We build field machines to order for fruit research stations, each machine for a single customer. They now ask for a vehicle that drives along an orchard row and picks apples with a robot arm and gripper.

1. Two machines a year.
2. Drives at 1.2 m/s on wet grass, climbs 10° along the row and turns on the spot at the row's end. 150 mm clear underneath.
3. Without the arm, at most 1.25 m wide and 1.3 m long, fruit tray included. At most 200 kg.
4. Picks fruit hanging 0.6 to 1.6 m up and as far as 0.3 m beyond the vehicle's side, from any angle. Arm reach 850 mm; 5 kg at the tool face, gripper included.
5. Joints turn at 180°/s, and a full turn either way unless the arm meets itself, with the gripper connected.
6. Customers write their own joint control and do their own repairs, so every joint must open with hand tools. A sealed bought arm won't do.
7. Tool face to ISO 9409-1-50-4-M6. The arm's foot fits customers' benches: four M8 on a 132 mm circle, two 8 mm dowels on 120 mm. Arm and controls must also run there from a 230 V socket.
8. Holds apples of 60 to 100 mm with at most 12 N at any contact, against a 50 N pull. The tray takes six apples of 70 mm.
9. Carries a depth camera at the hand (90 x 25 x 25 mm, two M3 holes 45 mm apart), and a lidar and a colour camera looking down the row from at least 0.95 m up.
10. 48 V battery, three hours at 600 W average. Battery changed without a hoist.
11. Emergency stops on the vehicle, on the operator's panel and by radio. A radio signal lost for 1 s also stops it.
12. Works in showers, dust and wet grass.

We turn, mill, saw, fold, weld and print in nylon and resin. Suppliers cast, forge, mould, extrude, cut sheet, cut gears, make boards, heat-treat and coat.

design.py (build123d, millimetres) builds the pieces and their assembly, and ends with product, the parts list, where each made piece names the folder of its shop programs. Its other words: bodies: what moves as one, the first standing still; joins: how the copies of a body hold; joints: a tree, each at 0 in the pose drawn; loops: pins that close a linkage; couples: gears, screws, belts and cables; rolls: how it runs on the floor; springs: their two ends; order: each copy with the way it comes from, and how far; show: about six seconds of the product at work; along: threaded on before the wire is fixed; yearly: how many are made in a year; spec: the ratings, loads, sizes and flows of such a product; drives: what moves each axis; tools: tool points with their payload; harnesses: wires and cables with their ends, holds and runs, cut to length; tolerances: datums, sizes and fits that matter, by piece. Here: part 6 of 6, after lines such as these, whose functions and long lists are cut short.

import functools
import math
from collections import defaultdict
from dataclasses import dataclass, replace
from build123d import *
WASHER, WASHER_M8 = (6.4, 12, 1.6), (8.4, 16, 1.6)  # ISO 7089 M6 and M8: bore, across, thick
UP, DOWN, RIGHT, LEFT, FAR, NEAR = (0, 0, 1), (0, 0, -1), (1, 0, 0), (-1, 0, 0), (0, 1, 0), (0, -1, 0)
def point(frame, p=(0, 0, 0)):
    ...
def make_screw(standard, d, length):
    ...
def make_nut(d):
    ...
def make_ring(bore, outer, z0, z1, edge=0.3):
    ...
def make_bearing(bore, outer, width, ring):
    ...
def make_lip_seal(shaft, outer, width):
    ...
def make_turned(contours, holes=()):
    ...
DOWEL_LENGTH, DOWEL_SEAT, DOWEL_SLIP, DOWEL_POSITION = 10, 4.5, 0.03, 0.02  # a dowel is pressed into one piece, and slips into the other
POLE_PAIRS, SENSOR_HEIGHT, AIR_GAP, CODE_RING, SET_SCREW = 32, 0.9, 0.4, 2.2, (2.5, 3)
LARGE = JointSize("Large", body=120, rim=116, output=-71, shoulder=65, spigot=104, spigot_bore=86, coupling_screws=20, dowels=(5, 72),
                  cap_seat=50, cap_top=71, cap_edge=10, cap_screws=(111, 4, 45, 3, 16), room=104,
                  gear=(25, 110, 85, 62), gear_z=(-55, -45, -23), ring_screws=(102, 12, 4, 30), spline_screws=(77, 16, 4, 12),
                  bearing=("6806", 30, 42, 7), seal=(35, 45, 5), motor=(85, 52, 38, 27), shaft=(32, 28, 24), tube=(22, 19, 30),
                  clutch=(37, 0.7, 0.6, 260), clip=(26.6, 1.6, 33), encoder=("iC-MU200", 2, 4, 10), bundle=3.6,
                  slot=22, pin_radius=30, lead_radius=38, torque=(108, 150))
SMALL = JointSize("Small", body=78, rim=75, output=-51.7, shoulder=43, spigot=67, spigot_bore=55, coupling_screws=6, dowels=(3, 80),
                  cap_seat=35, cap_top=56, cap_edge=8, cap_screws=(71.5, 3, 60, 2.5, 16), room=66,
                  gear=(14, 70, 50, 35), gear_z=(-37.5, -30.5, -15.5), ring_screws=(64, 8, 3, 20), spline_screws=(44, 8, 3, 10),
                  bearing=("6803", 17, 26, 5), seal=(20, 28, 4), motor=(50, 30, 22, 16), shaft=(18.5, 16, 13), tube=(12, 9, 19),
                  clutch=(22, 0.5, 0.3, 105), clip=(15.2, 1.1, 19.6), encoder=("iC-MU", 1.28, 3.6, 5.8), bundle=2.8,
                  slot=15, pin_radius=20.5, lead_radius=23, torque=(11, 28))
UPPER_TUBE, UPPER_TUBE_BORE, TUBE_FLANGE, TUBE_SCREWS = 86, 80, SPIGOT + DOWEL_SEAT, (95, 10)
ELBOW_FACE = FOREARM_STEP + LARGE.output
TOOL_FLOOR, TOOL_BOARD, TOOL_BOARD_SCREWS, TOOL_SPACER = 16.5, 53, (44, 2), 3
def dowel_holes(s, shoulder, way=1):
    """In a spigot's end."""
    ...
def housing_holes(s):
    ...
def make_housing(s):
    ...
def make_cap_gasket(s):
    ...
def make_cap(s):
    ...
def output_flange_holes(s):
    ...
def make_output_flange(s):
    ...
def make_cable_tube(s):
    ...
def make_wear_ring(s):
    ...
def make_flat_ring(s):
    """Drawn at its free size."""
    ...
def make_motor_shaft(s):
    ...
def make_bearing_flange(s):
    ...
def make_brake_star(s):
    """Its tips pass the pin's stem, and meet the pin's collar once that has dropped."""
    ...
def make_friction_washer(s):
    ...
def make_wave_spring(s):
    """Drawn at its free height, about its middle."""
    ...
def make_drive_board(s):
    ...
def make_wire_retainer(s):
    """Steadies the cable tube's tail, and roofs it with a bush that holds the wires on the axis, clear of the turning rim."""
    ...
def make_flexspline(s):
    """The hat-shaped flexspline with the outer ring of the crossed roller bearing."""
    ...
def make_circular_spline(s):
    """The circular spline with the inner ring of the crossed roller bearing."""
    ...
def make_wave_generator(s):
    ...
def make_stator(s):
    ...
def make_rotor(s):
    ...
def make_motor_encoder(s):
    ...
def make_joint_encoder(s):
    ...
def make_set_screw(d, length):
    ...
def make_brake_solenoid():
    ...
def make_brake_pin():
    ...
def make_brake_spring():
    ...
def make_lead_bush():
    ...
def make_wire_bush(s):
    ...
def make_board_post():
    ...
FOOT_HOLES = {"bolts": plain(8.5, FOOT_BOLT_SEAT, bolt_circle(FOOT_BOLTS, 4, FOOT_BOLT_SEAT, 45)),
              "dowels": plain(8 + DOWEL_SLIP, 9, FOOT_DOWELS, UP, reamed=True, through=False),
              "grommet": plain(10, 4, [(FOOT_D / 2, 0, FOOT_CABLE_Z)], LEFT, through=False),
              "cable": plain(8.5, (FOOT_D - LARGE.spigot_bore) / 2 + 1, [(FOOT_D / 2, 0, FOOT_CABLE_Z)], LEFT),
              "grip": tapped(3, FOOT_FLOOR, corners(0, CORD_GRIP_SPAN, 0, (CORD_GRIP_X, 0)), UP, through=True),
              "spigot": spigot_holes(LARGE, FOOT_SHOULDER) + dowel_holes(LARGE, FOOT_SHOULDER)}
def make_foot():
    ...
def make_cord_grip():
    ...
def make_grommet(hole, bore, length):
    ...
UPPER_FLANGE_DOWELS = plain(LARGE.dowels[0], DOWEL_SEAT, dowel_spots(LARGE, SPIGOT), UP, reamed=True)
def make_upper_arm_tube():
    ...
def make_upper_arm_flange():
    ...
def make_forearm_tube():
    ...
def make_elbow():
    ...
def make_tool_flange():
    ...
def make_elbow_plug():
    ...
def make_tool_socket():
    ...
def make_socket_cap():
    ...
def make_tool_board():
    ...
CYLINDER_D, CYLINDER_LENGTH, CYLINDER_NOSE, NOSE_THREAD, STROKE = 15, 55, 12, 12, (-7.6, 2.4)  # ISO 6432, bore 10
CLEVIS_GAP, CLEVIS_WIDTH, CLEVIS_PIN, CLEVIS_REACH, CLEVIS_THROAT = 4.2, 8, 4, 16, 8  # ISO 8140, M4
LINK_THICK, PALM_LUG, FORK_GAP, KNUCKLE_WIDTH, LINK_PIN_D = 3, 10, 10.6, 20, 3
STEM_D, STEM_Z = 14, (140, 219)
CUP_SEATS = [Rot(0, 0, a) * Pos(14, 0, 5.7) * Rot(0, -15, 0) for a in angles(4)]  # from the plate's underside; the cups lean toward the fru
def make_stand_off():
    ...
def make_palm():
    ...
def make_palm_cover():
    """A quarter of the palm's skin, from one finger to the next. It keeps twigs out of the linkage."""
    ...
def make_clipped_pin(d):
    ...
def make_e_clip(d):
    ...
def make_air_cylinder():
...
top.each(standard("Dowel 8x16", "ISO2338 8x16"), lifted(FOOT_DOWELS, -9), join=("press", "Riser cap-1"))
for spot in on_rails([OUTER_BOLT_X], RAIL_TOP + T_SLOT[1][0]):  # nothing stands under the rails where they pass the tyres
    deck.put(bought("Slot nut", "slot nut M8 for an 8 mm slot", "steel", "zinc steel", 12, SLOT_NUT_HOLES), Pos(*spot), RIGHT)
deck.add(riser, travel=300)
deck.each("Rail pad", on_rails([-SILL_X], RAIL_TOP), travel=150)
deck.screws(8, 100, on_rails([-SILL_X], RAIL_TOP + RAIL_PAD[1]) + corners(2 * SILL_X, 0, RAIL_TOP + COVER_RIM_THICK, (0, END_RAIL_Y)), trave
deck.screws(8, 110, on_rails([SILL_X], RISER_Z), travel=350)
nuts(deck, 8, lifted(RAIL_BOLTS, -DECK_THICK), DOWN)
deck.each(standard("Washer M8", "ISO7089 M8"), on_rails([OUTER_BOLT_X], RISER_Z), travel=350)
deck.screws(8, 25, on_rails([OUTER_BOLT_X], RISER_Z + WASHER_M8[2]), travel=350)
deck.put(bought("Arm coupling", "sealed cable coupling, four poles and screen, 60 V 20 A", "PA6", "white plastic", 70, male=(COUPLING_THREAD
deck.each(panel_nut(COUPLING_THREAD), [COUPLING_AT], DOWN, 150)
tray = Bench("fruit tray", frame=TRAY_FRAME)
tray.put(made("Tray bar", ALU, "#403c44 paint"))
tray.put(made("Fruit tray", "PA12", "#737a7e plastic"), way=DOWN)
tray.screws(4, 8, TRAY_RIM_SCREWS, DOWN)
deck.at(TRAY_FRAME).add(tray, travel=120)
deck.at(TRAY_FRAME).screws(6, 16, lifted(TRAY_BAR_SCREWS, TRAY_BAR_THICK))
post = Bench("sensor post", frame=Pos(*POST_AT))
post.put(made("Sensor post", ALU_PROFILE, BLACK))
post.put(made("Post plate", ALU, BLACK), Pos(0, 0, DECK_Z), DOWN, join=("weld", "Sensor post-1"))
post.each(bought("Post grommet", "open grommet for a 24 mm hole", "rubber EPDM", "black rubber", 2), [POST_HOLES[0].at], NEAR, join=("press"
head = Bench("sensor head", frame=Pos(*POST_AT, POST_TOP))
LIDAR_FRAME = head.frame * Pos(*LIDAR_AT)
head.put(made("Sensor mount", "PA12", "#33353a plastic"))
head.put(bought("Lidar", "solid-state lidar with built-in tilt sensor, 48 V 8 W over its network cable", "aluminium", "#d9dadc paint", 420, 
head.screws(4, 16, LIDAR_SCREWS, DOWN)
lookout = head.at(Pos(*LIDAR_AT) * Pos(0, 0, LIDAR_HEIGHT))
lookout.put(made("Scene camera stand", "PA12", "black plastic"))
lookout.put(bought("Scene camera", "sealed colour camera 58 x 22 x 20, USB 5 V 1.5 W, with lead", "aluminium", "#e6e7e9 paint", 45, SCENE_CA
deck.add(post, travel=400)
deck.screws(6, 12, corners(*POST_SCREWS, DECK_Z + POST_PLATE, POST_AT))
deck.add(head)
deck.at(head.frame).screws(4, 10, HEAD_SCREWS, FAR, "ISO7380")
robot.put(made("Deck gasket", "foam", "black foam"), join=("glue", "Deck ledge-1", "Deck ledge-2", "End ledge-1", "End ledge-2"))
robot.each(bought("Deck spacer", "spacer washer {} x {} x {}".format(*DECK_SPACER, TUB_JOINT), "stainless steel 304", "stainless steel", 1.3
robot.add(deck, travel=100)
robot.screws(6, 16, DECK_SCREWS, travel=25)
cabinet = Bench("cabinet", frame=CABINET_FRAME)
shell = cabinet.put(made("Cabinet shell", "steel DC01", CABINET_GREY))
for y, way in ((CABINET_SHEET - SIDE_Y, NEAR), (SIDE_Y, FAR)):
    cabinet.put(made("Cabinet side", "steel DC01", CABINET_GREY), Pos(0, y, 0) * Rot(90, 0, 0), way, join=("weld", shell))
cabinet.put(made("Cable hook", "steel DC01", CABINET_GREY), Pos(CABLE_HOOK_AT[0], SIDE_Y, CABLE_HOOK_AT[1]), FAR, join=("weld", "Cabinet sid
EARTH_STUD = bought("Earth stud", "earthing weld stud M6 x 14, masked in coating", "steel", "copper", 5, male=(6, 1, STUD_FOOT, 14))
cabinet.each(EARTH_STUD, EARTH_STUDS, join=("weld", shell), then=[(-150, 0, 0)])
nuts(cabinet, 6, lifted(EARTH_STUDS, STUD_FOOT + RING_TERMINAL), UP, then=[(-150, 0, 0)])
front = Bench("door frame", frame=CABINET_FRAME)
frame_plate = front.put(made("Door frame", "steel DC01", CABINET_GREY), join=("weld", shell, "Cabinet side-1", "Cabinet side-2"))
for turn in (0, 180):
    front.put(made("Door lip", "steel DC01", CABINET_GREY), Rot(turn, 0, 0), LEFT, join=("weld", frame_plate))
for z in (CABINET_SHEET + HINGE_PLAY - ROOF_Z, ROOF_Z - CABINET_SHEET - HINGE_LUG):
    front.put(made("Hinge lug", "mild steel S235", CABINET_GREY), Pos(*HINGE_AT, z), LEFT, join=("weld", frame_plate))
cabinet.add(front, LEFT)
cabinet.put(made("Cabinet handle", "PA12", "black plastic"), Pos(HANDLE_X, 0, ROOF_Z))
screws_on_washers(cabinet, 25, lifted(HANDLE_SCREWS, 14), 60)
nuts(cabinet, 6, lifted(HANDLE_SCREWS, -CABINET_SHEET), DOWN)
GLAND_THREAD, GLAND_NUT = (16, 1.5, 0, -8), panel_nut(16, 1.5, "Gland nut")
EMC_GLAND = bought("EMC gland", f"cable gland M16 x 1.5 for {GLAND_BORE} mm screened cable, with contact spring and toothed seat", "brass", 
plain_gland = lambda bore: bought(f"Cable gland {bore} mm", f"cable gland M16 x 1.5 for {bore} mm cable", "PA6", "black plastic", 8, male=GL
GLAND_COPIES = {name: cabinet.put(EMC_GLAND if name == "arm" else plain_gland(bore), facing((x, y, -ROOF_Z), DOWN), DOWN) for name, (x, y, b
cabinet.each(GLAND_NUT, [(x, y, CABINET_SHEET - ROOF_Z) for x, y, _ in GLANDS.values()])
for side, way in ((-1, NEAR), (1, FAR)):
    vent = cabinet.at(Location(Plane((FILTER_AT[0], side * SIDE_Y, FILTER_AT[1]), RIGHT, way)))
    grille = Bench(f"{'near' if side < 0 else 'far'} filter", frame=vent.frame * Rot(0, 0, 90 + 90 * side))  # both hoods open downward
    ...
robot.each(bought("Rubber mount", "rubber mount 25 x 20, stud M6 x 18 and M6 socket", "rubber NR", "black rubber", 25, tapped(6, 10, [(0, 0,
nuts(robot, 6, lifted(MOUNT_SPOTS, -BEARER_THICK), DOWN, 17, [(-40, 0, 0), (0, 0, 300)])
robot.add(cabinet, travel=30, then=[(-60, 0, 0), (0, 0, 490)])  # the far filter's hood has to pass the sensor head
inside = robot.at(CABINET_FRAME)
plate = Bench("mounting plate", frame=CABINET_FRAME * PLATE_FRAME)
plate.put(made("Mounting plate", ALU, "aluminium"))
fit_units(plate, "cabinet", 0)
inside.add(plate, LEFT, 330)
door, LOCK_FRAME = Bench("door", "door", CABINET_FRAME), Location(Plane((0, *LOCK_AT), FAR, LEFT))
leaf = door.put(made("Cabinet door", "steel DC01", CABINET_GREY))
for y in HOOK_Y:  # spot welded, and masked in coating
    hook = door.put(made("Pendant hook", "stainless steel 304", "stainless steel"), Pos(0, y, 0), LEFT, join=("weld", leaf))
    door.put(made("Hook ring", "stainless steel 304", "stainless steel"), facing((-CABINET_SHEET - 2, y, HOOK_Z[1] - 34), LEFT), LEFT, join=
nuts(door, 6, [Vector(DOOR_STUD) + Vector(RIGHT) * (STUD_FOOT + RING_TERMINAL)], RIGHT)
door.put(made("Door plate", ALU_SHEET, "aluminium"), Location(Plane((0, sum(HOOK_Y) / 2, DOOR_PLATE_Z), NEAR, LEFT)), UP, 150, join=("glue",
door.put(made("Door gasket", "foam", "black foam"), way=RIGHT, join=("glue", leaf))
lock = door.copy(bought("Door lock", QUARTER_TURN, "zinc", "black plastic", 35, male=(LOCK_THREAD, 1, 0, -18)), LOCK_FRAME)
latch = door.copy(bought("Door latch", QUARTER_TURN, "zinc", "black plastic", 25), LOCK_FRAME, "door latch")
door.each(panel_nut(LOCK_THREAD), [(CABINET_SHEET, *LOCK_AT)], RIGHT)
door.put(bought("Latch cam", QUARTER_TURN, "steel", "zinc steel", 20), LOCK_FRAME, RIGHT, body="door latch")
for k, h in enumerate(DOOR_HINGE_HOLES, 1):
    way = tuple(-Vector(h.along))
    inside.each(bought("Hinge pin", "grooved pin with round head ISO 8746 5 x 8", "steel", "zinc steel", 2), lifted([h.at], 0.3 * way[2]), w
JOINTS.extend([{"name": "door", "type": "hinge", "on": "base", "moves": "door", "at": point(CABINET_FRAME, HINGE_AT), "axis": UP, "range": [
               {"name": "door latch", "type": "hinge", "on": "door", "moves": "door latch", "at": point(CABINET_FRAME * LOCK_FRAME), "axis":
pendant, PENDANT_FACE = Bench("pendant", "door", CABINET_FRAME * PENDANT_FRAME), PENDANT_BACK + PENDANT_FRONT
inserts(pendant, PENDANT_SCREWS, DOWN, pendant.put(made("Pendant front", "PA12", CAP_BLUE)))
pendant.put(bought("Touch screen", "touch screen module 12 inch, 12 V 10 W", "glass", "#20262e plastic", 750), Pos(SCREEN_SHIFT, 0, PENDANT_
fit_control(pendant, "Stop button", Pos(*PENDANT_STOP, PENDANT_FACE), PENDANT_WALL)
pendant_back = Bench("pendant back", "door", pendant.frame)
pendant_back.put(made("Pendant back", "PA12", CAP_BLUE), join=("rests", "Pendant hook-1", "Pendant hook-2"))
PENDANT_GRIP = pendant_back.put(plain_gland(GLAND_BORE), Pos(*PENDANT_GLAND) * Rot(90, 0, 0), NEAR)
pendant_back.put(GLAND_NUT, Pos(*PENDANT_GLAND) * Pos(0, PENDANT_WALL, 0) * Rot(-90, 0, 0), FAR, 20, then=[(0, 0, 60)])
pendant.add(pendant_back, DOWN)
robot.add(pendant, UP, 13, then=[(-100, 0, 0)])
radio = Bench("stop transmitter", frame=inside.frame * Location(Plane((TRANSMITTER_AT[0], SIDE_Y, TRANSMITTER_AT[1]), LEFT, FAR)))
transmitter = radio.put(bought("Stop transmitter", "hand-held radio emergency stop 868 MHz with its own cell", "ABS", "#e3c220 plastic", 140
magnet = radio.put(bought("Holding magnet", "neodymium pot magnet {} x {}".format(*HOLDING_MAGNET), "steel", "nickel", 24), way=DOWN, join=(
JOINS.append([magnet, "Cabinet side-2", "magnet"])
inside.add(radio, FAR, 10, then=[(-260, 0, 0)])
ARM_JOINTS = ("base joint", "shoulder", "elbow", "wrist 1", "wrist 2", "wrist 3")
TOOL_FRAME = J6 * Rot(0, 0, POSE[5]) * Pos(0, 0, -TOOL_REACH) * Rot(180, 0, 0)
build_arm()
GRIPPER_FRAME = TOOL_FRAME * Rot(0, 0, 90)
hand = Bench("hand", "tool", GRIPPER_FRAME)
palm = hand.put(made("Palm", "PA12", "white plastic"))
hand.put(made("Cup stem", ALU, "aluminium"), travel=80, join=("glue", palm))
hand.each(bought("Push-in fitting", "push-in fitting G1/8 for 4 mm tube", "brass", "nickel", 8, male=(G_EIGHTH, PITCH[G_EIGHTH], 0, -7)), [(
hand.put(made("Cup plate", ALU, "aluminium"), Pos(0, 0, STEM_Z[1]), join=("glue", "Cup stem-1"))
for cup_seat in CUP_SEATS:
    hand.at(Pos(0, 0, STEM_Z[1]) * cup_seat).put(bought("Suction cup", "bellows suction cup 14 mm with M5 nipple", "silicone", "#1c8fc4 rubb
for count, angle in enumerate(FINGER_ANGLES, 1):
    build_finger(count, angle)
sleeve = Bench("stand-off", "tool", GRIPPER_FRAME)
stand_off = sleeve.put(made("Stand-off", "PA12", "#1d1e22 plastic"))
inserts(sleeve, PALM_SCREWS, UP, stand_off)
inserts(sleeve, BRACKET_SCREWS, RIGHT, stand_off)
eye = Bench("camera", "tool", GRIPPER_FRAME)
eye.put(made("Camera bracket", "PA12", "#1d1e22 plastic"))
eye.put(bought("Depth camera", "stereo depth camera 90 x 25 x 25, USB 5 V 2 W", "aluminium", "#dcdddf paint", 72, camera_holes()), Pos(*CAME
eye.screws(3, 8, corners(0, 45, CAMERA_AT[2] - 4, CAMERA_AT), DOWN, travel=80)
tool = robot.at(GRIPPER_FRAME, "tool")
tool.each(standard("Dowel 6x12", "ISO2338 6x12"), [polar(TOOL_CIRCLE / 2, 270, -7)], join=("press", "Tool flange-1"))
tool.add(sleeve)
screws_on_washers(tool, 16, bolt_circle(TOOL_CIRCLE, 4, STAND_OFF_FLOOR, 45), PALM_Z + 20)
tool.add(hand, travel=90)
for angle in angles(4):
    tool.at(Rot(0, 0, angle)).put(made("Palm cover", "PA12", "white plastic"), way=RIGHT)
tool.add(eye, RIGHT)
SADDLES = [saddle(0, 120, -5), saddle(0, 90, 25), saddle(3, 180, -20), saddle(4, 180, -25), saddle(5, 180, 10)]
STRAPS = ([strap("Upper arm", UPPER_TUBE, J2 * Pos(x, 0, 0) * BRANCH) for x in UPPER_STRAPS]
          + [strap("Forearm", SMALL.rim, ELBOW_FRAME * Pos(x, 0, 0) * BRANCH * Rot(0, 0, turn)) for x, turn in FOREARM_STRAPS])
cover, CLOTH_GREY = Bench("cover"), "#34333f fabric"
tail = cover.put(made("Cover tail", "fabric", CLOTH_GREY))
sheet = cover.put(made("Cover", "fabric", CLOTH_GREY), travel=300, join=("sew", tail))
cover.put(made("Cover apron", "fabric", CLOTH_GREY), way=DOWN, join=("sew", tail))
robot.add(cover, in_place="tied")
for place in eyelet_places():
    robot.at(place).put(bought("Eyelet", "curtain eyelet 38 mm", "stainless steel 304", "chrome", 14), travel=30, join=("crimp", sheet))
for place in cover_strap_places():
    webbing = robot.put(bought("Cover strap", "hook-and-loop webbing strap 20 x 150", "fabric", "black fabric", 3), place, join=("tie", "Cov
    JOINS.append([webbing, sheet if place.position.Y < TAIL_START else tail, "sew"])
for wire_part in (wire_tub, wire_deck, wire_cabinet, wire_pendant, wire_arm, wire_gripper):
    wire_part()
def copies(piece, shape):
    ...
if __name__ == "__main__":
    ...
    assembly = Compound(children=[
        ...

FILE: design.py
        *copies("Hitch knob", make_hitch_knob()),  # Hitch knob
        *copies("Battery meter", make_control("Battery meter")),  # Battery meter
        *copies("Panel nut M22", make_panel_nut(22)),  # Panel nut M22
        *copies("Isolator", make_control("Isolator")),  # Isolator
        *copies("Charge socket", make_control("Charge socket")),  # Charge socket
        *copies("Network socket", make_control("Network socket")),  # Network socket
        *copies("Panel nut M16", make_panel_nut(16)),  # Panel nut M16
        *copies("Stop button", make_control("Stop button")),  # Stop button
        *copies("Reset button", make_control("Reset button")),  # Reset button
        *copies("Service socket", make_control("Service socket")),  # Service socket
        *copies("Start button", make_control("Start button")),  # Start button
        *copies("Dust cap", make_dust_cap()),  # Dust cap
        *copies("Axle housing", make_axle_housing()),  # Axle housing
        *copies("Axle", make_axle()),  # Axle
        *copies("Bearing 6007 inner ring", make_bearing(*AXLE_BEARING[1:], "inner")),  # Bearing 6007 inner ring
        *copies("Bearing 6007 outer ring", make_bearing(*AXLE_BEARING[1:], "outer")),  # Bearing 6007 outer ring
        *copies("Outer spacer", make_turned(OUTER_SPACER)),  # Outer spacer
        *copies("Inner spacer", make_turned(INNER_SPACER)),  # Inner spacer
        *copies("Bore circlip", make_circlip(56, BORE_CLIP[0], BORE_CLIP[2] - 0.15)),  # Bore circlip
        *copies("Axle seal", make_lip_seal(*AXLE_SEAL)),  # Axle seal
        *copies("Shaft circlip", make_circlip(SHAFT_CLIP[0], 40, SHAFT_CLIP[2] - 0.1)),  # Shaft circlip
        *copies("Gearmotor", make_gearmotor()),  # Gearmotor
        *copies("Gearmotor shaft", make_gearmotor_shaft()),  # Gearmotor shaft
        *copies("Cap screw M6x20", make_screw("ISO4762", 6, 20)),  # Cap screw M6x20
        *copies("Hub plug", make_hub_plug()),  # Hub plug
        *copies("Cap screw M6x16", make_screw("ISO4762", 6, 16)),  # Cap screw M6x16
        *copies("Wheel rim", make_wheel_rim()),  # Wheel rim
        *copies("Tyre", make_tyre()),  # Tyre
        *copies("Bolt M10x16", make_screw("ISO4017", 10, 16)),  # Bolt M10x16
        *copies("Fuse block", make_unit("Fuse block")),  # Fuse block
        *copies("Cap screw M5x8", make_screw("ISO4762", 5, 8)),  # Cap screw M5x8
        *copies("Contactor", make_unit("Contactor")),  # Contactor
        *copies("Safety relay", make_unit("Safety relay")),  # Safety relay
        *copies("Near wheel drive", make_unit("Near wheel drive")),  # Near wheel drive
        *copies("Far wheel drive", make_unit("Far wheel drive")),  # Far wheel drive
        *copies("Tie mount", make_tie_mount()),  # Tie mount
        *copies("Battery tray", make_battery_tray()),  # Battery tray
        *copies("Battery stop", make_battery_stop()),  # Battery stop
        *copies("Tray gasket", make_tray_gasket()),  # Tray gasket
        *copies("Battery pad", make_battery_pad()),  # Battery pad
        *copies("Battery", make_battery()),  # Battery
        *copies("Battery strap", make_battery_strap()),  # Battery strap
        *copies("Cap screw M5x12", make_screw("ISO4762", 5, 12)),  # Cap screw M5x12
        *copies("Deck", make_deck()),  # Deck
        *copies("Converter", make_unit("Converter")),  # Converter
        *copies("Vision computer", make_unit("Vision computer")),  # Vision computer
        *copies("Inverter", make_unit("Inverter")),  # Inverter
        *copies("Valve island", make_unit("Valve island")),  # Valve island

        *copies("Vacuum pump", make_unit("Vacuum pump")),  # Vacuum pump
        *copies("Compressor", make_unit("Compressor")),  # Compressor
        *copies("Air receiver", make_unit("Air receiver")),  # Air receiver
        *copies("Hatch edging", make_hatch_edging()),  # Hatch edging
        *copies("Toothed washer", make_ring(*TOOTHED_WASHER[:2], 0, TOOTHED_WASHER[2], 0)),  # Toothed washer
        *copies("Sill", make_rail("Sill")),  # Sill
        *copies("Cover rim", make_cover_rim()),  # Cover rim
        *copies("Near bow", make_bow("Near bow")),  # Near bow
        *copies("Cap screw M4x12", make_screw("ISO4762", 4, 12)),  # Cap screw M4x12
        *copies("Locknut M4", make_nut(4)),  # Locknut M4
        *copies("Middle bow", make_bow("Middle bow")),  # Middle bow
        *copies("Ridge bow", make_bow("Ridge bow")),  # Ridge bow
        *copies("Far bow", make_bow("Far bow")),  # Far bow
        *copies("Cross rail", make_rail("Cross rail")),  # Cross rail
        *copies("Cap screw M8x60", make_screw("ISO4762", 8, 60)),  # Cap screw M8x60
        *copies("Rail pad", make_rail_pad()),  # Rail pad
        *copies("Cabinet bearer", make_cabinet_bearer()),  # Cabinet bearer
        *copies("Cable clip", make_cable_clip()),  # Cable clip
        *copies("Aerial", make_aerial()),  # Aerial
        *copies("Stop transmitter", make_stop_transmitter()),  # Stop transmitter
        *copies("Holding magnet", make_pin(*HOLDING_MAGNET)),  # Holding magnet
        *copies("End rail", make_rail("End rail")),  # End rail
        *copies("Riser plate", make_riser_plate()),  # Riser plate
        *copies("Riser", make_riser()),  # Riser
        *copies("Cap screw M8x30", make_screw("ISO4762", 8, 30)),  # Cap screw M8x30
        *copies("Coupling holder", make_coupling_holder()),  # Coupling holder
        *copies("Fruit tray", make_fruit_tray()),  # Fruit tray
        *copies("Tray bar", make_tray_bar()),  # Tray bar
        *copies("Tray foot", make_tray_foot()),  # Tray foot
        *copies("Washer M6", make_ring(*WASHER[:2], 0, WASHER[2], 0)),  # Washer M6
        *copies("Riser cap", make_riser_cap()),  # Riser cap
        *copies("Dowel 8x16", make_pin(8, 16)),  # Dowel 8x16
        *copies("Cap screw M8x100", make_screw("ISO4762", 8, 100)),  # Cap screw M8x100
        *copies("Cap screw M8x110", make_screw("ISO4762", 8, 110)),  # Cap screw M8x110
        *copies("Slot nut", make_slot_nut()),  # Slot nut
        *copies("Washer M8", make_ring(*WASHER_M8[:2], 0, WASHER_M8[2], 0)),  # Washer M8
        *copies("Cap screw M8x25", make_screw("ISO4762", 8, 25)),  # Cap screw M8x25
        *copies("Arm coupling", make_arm_coupling()),  # Arm coupling
        *copies("Sensor post", make_sensor_post()),  # Sensor post
        *copies("Post plate", make_post_plate()),  # Post plate
        *copies("Post grommet", make_grommet(POST_HOLES[0].d, 19, POST_WALL + 1)),  # Post grommet
        *copies("Sensor mount", make_sensor_mount()),  # Sensor mount
        *copies("Insert M6", make_insert(6)),  # Insert M6
        *copies("Lidar", make_lidar()),  # Lidar
        *copies("Scene camera", make_scene_camera()),  # Scene camera
        *copies("Scene camera stand", make_scene_camera_stand()),  # Scene camera stand
        *copies("Cap screw M6x12", make_screw("ISO4762", 6, 12)),  # Cap screw M6x12
        *copies("Cabinet shell", make_cabinet_shell()),  # Cabinet shell
        *copies("Cabinet side", make_cabinet_side()),  # Cabinet side
        *copies("Cable hook", make_cable_hook()),  # Cable hook
        *copies("Earth stud", make_earth_stud()),  # Earth stud
        *copies("Locknut M6", make_nut(6)),  # Locknut M6
        *copies("Door frame", make_door_frame()),  # Door frame
        *copies("Door lip", make_door_lip()),  # Door lip
        *copies("Hinge lug", make_hinge_lug()),  # Hinge lug
        *copies("Cabinet handle", make_cabinet_handle()),  # Cabinet handle
        *copies("Cap screw M6x25", make_screw("ISO4762", 6, 25)),  # Cap screw M6x25
        *copies("Cable gland 7.6 mm", make_cable_gland(7.6)),  # Cable gland 7.6 mm
        *copies("Cable gland 5.7 mm", make_cable_gland(5.7)),  # Cable gland 5.7 mm
        *copies("EMC gland", make_cable_gland(GLAND_BORE)),  # EMC gland
        *copies("Gland nut M16", make_panel_nut(16)),  # Gland nut M16
        *copies("Filter cover", make_filter_cover()),  # Filter cover
        *copies("Insert M4", make_insert(4)),  # Insert M4
        *copies("Filter mat", make_filter_mat()),  # Filter mat
        *copies("Fan", make_fan()),  # Fan
        *copies("Cap screw M4x35", make_screw("ISO4762", 4, 35)),  # Cap screw M4x35
        *copies("Cap screw M4x8", make_screw("ISO4762", 4, 8)),  # Cap screw M4x8
        *copies("Rubber mount", make_rubber_mount()),  # Rubber mount
        *copies("Cap screw M6x10", make_screw("ISO4762", 6, 10)),  # Cap screw M6x10
        *copies("Mounting plate", make_mounting_plate()),  # Mounting plate
        *copies("Arm supply", make_unit("Arm supply")),  # Arm supply
        *copies("Logic supply", make_unit("Logic supply")),  # Logic supply
        *copies("Arm controller", make_unit("Arm controller")),  # Arm controller
        *copies("Safety board", make_unit("Safety board")),  # Safety board
        *copies("Button screw M5x8", make_screw("ISO7380", 5, 8)),  # Button screw M5x8
        *copies("Cabinet door", make_cabinet_door()),  # Cabinet door
        *copies("Pendant hook", make_pendant_hook()),  # Pendant hook
        *copies("Hook ring", make_hook_ring()),  # Hook ring
        *copies("Door plate", make_door_plate()),  # Door plate
        *copies("Door gasket", make_door_gasket()),  # Door gasket
        *copies("Door lock", make_door_lock()),  # Door lock
        *copies("Door latch", make_door_latch()),  # Door latch
        *copies("Latch cam", make_latch_cam()),  # Latch cam
        *copies("Hinge pin", make_hinge_pin()),  # Hinge pin
        *copies("Pendant front", make_pendant_front()),  # Pendant front
        *copies("Touch screen", make_touch_screen()),  # Touch screen
        *copies("Pendant back", make_pendant_back()),  # Pendant back
        *copies("Grommet", make_grommet(10, GLAND_BORE, 3)),  # Grommet
        *copies("Foot", make_foot()),  # Foot
        *copies("Cap screw M8x20", make_screw("ISO4762", 8, 20)),  # Cap screw M8x20
        *copies("Cord grip", make_cord_grip()),  # Cord grip
        *copies("Cap screw M3x14", make_screw("ISO4762", 3, 14)),  # Cap screw M3x14
        *copies("Large motor shaft", make_motor_shaft(LARGE)),  # Large motor shaft
        *copies("Large rotor", make_rotor(LARGE)),  # Large rotor
        *copies("Large output flange", make_output_flange(LARGE)),  # Large output flange
        *copies("Large cable tube", make_cable_tube(LARGE)),  # Large cable tube
        *copies("Dowel 5x10", make_pin(LARGE.dowels[0], DOWEL_LENGTH)),  # Dowel 5x10
        *copies("Large wear ring", make_wear_ring(LARGE)),  # Large wear ring
        *copies("Large housing", make_housing(LARGE)),  # Large housing
        *copies("Large shaft seal", make_lip_seal(*LARGE.seal)),  # Large shaft seal
        *copies("Large stator", make_stator(LARGE)),  # Large stator
        *copies("Bearing 6806 inner ring", make_bearing(*LARGE.bearing[1:], "inner")),  # Bearing 6806 inner ring
        *copies("Bearing 6806 outer ring", make_bearing(*LARGE.bearing[1:], "outer")),  # Bearing 6806 outer ring
        *copies("Large bearing flange", make_bearing_flange(LARGE)),  # Large bearing flange
        *copies("Cap screw M3x12", make_screw("ISO4762", 3, 12)),  # Cap screw M3x12
        *copies("Lead bush", make_lead_bush()),  # Lead bush
        *copies("Large flexspline", make_flexspline(LARGE)),  # Large flexspline
        *copies("Large circular spline", make_circular_spline(LARGE)),  # Large circular spline
        *copies("Large wave generator", make_wave_generator(LARGE)),  # Large wave generator
        *copies("Cap screw M4x30", make_screw("ISO4762", 4, 30)),  # Cap screw M4x30
        *copies("Cap screw M4x16", make_screw("ISO4762", 4, 16)),  # Cap screw M4x16
        *copies("Large brake star", make_brake_star(LARGE)),  # Large brake star
        *copies("Large friction washer", make_friction_washer(LARGE)),  # Large friction washer
        *copies("Large wave spring", make_wave_spring(LARGE)),  # Large wave spring
        *copies("Large clutch circlip", make_circlip(LARGE.clip[0], LARGE.clip[2], LARGE.clip[1] - 0.1)),  # Large clutch circlip
        *copies("Large motor encoder ring", make_motor_encoder(LARGE)),  # Large motor encoder ring
        *copies("Brake solenoid", make_brake_solenoid()),  # Brake solenoid
        *copies("Brake pin", make_brake_pin()),  # Brake pin
        *copies("Brake spring", make_brake_spring()),  # Brake spring
        *copies("Cap screw M2.5x6", make_screw("ISO4762", 2.5, 6)),  # Cap screw M2.5x6
        *copies("Board post", make_board_post()),  # Board post
        *copies("Large drive board", make_drive_board(LARGE)),  # Large drive board
        *copies("Large joint encoder ring", make_joint_encoder(LARGE)),  # Large joint encoder ring
        *copies("Set screw M2.5x3", make_set_screw(*SET_SCREW)),  # Set screw M2.5x3
        *copies("Large wire retainer", make_wire_retainer(LARGE)),  # Large wire retainer
        *copies("Large wire bush", make_wire_bush(LARGE)),  # Large wire bush
        *copies("Cap screw M3x16", make_screw("ISO4762", 3, 16)),  # Cap screw M3x16
        *copies("Countersunk screw M3x10", make_screw("ISO10642", 3, 10)),  # Countersunk screw M3x10
        *copies("Large flat ring", make_flat_ring(LARGE)),  # Large flat ring
        *copies("Upper arm tube", make_upper_arm_tube()),  # Upper arm tube
        *copies("Upper arm flange", make_upper_arm_flange()),  # Upper arm flange
        *copies("Elbow", make_elbow()),  # Elbow
        *copies("Elbow plug", make_elbow_plug()),  # Elbow plug
        *copies("Forearm tube", make_forearm_tube()),  # Forearm tube
        *copies("Countersunk screw M3x8", make_screw("ISO10642", 3, 8)),  # Countersunk screw M3x8
        *copies("Small motor shaft", make_motor_shaft(SMALL)),  # Small motor shaft
        *copies("Small rotor", make_rotor(SMALL)),  # Small rotor
        *copies("Small output flange", make_output_flange(SMALL)),  # Small output flange
        *copies("Small cable tube", make_cable_tube(SMALL)),  # Small cable tube
        *copies("Dowel 3x10", make_pin(SMALL.dowels[0], DOWEL_LENGTH)),  # Dowel 3x10
        *copies("Small wear ring", make_wear_ring(SMALL)),  # Small wear ring
        *copies("Small housing", make_housing(SMALL)),  # Small housing
        *copies("Small shaft seal", make_lip_seal(*SMALL.seal)),  # Small shaft seal
        *copies("Small stator", make_stator(SMALL)),  # Small stator
        *copies("Bearing 6803 inner ring", make_bearing(*SMALL.bearing[1:], "inner")),  # Bearing 6803 inner ring
        *copies("Bearing 6803 outer ring", make_bearing(*SMALL.bearing[1:], "outer")),  # Bearing 6803 outer ring
        *copies("Small bearing flange", make_bearing_flange(SMALL)),  # Small bearing flange
        *copies("Cap screw M3x10", make_screw("ISO4762", 3, 10)),  # Cap screw M3x10
        *copies("Small flexspline", make_flexspline(SMALL)),  # Small flexspline
        *copies("Small circular spline", make_circular_spline(SMALL)),  # Small circular spline
        *copies("Small wave generator", make_wave_generator(SMALL)),  # Small wave generator
        *copies("Cap screw M3x20", make_screw("ISO4762", 3, 20)),  # Cap screw M3x20
        *copies("Small brake star", make_brake_star(SMALL)),  # Small brake star
        *copies("Small friction washer", make_friction_washer(SMALL)),  # Small friction washer
        *copies("Small wave spring", make_wave_spring(SMALL)),  # Small wave spring
        *copies("Small clutch circlip", make_circlip(SMALL.clip[0], SMALL.clip[2], SMALL.clip[1] - 0.1)),  # Small clutch circlip
        *copies("Small motor encoder ring", make_motor_encoder(SMALL)),  # Small motor encoder ring
        *copies("Small drive board", make_drive_board(SMALL)),  # Small drive board
        *copies("Small joint encoder ring", make_joint_encoder(SMALL)),  # Small joint encoder ring
        *copies("Small wire retainer", make_wire_retainer(SMALL)),  # Small wire retainer
        *copies("Small wire bush", make_wire_bush(SMALL)),  # Small wire bush
        *copies("Small flat ring", make_flat_ring(SMALL)),  # Small flat ring
        *copies("Tool flange", make_tool_flange()),  # Tool flange
        *copies("Tool socket", make_tool_socket()),  # Tool socket
        *copies("Socket cap", make_socket_cap()),  # Socket cap
        *copies("Board spacer", make_ring(3.2, 6, 0, TOOL_SPACER)),  # Board spacer
        *copies("Tool board", make_tool_board()),  # Tool board
        *copies("Large cap gasket", make_cap_gasket(LARGE)),  # Large cap gasket
        *copies("Large cap", make_cap(LARGE)),  # Large cap
        *copies("Small cap gasket", make_cap_gasket(SMALL)),  # Small cap gasket
        *copies("Small cap", make_cap(SMALL)),  # Small cap
        *copies("Cap screw M2.5x16", make_screw("ISO4762", 2.5, 16)),  # Cap screw M2.5x16
        *copies("Palm", make_palm()),  # Palm
        *copies("Cup stem", make_cup_stem()),  # Cup stem
        *copies("Cup plate", make_cup_plate()),  # Cup plate
        *copies("Push-in fitting", make_push_in_fitting()),  # Push-in fitting
        *copies("Suction cup", make_suction_cup()),  # Suction cup
        *copies("Air cylinder", make_air_cylinder()),  # Air cylinder
        *copies("Piston rod", make_piston_rod()),  # Piston rod
        *copies("Flow control", make_flow_control()),  # Flow control
        *copies("Panel nut M12", make_panel_nut(12)),  # Panel nut M12
        *copies("Knuckle", make_knuckle()),  # Knuckle
        *copies("Finger", make_finger()),  # Finger
        *copies("Finger pad", make_finger_pad()),  # Finger pad
        *copies("Cap screw M3x25", make_screw("ISO4762", 3, 25)),  # Cap screw M3x25
        *copies("Locknut M3", make_nut(3)),  # Locknut M3
        *copies("Finger link", make_finger_link()),  # Finger link
        *copies("Pivot pin", make_clipped_pin(LINK_PIN_D)),  # Pivot pin
        *copies("Clevis pin", make_clipped_pin(CLEVIS_PIN)),  # Clevis pin
        *copies("E-clip 2.3", make_e_clip(LINK_PIN_D)),  # E-clip 2.3
        *copies("E-clip 3.2", make_e_clip(CLEVIS_PIN)),  # E-clip 3.2
        *copies("Palm cover", make_palm_cover()),  # Palm cover
        *copies("Cap screw M4x20", make_screw("ISO4762", 4, 20)),  # Cap screw M4x20
        *copies("Stand-off", make_stand_off()),  # Stand-off
        *copies("Camera bracket", make_camera_bracket()),  # Camera bracket
        *copies("Depth camera", make_depth_camera()),  # Depth camera
        *copies("Cap screw M3x8", make_screw("ISO4762", 3, 8)),  # Cap screw M3x8
        *copies("Dowel 6x12", make_pin(6, 12)),  # Dowel 6x12
        *copies("Large tie saddle", make_tie_mount(LARGE.body)),  # Large tie saddle
        *copies("Small tie saddle", make_tie_mount(SMALL.body)),  # Small tie saddle
        *copies("Upper arm strap", make_hose_strap(UPPER_TUBE)),  # Upper arm strap
        *copies("Forearm strap", make_hose_strap(SMALL.rim)),  # Forearm strap
        *copies("Cover", make_cover()),  # Cover
        *copies("Cover tail", make_cover_tail()),  # Cover tail
        *copies("Cover apron", make_cover_apron()),  # Cover apron
        *copies("Cover strap", make_cover_strap()),  # Cover strap
        *copies("Eyelet", make_eyelet()),  # Eyelet
    ])

def pose(*values, grip=None):
    return {**dict(zip(ARM_JOINTS, values)), **({} if grip is None else {f"finger {k} cylinder": grip for k in (1, 2, 3, 4)})}


def dowel_places(holes):
    """Dowel holes are reamed through one jig plate for both halves of a coupling."""
    return {"general": "ISO 2768-mK", "features": [{"at": point(Pos(Vector(h.along) * 2), h.at), "d": h.d, "position": DOWEL_POSITION} for h in holes if h.reamed]}

product = {
    "name": "Apple harvesting mobile manipulator",
    "yearly": 2,
    "pieces": PIECES,
    "bodies": BODIES,
    "joins": JOINS,
    "joints": JOINTS,
    "loops": LOOPS,
    "couples": COUPLES,
    "springs": SPRINGS,
    "drives": DRIVES,
    "rolls": {"along": FAR, "wheels": ROLLING},  # it also turns, by driving its two sides at different speeds
    "tools": [{"on": "Tool flange-1", "at": point(TOOL_FRAME), "payload_kg": 5}],
    "harnesses": HARNESSES,
    "order": ORDER,
    "tolerances": {"Riser cap": dowel_places(RISER_CAP_HOLES), "Foot": dowel_places(sum(FOOT_HOLES.values(), [])), "Large housing": dowel_places(housing_holes(LARGE)["spigot"]),
                   "Large output flange": dowel_places(output_flange_holes(LARGE)["dowels"]), "Upper arm flange": dowel_places(UPPER_FLANGE_DOWELS), "Elbow": dowel_places(dowel_holes(LARGE, ELBOW_FACE))},
    "show": [{"move": {"roll": 400, **pose(0, -18, 14, -4, 0, 0, grip=STROKE[0])}, "seconds": 1.5},
             {"move": pose(14, 4, -36, -32, -14, 0), "seconds": 1.2},
             {"move": pose(grip=0.5), "seconds": 0.5},
             {"move": pose(14, -6, -18, -24, -14, 90), "seconds": 0.9},
             {"move": pose(-12, -35, 23, -104, 0, 0), "seconds": 1.5},
             {"move": pose(grip=STROKE[0]), "seconds": 0.5},
             {"move": pose(0, 0, 0, 0, 0, 0, grip=0), "seconds": 1.2}],
    "spec": {"grams": 180000, "volts": 48, "watts": 600, "run_hours": 3, "mates": [["Tool flange-1", "PCD 50"], ["Foot-1", "PCD 132"]],
             "flows": [{"of": "air", "bar": 0.7, "in": point(GRIPPER_FRAME * Pos(0, 0, STEM_Z[1]) * CUP_SEATS[0], (0, 0, 6)), "out": point(GRIPPER_FRAME, (0, 0, STEM_Z[0] - 12)), "bore": 2}]},
}
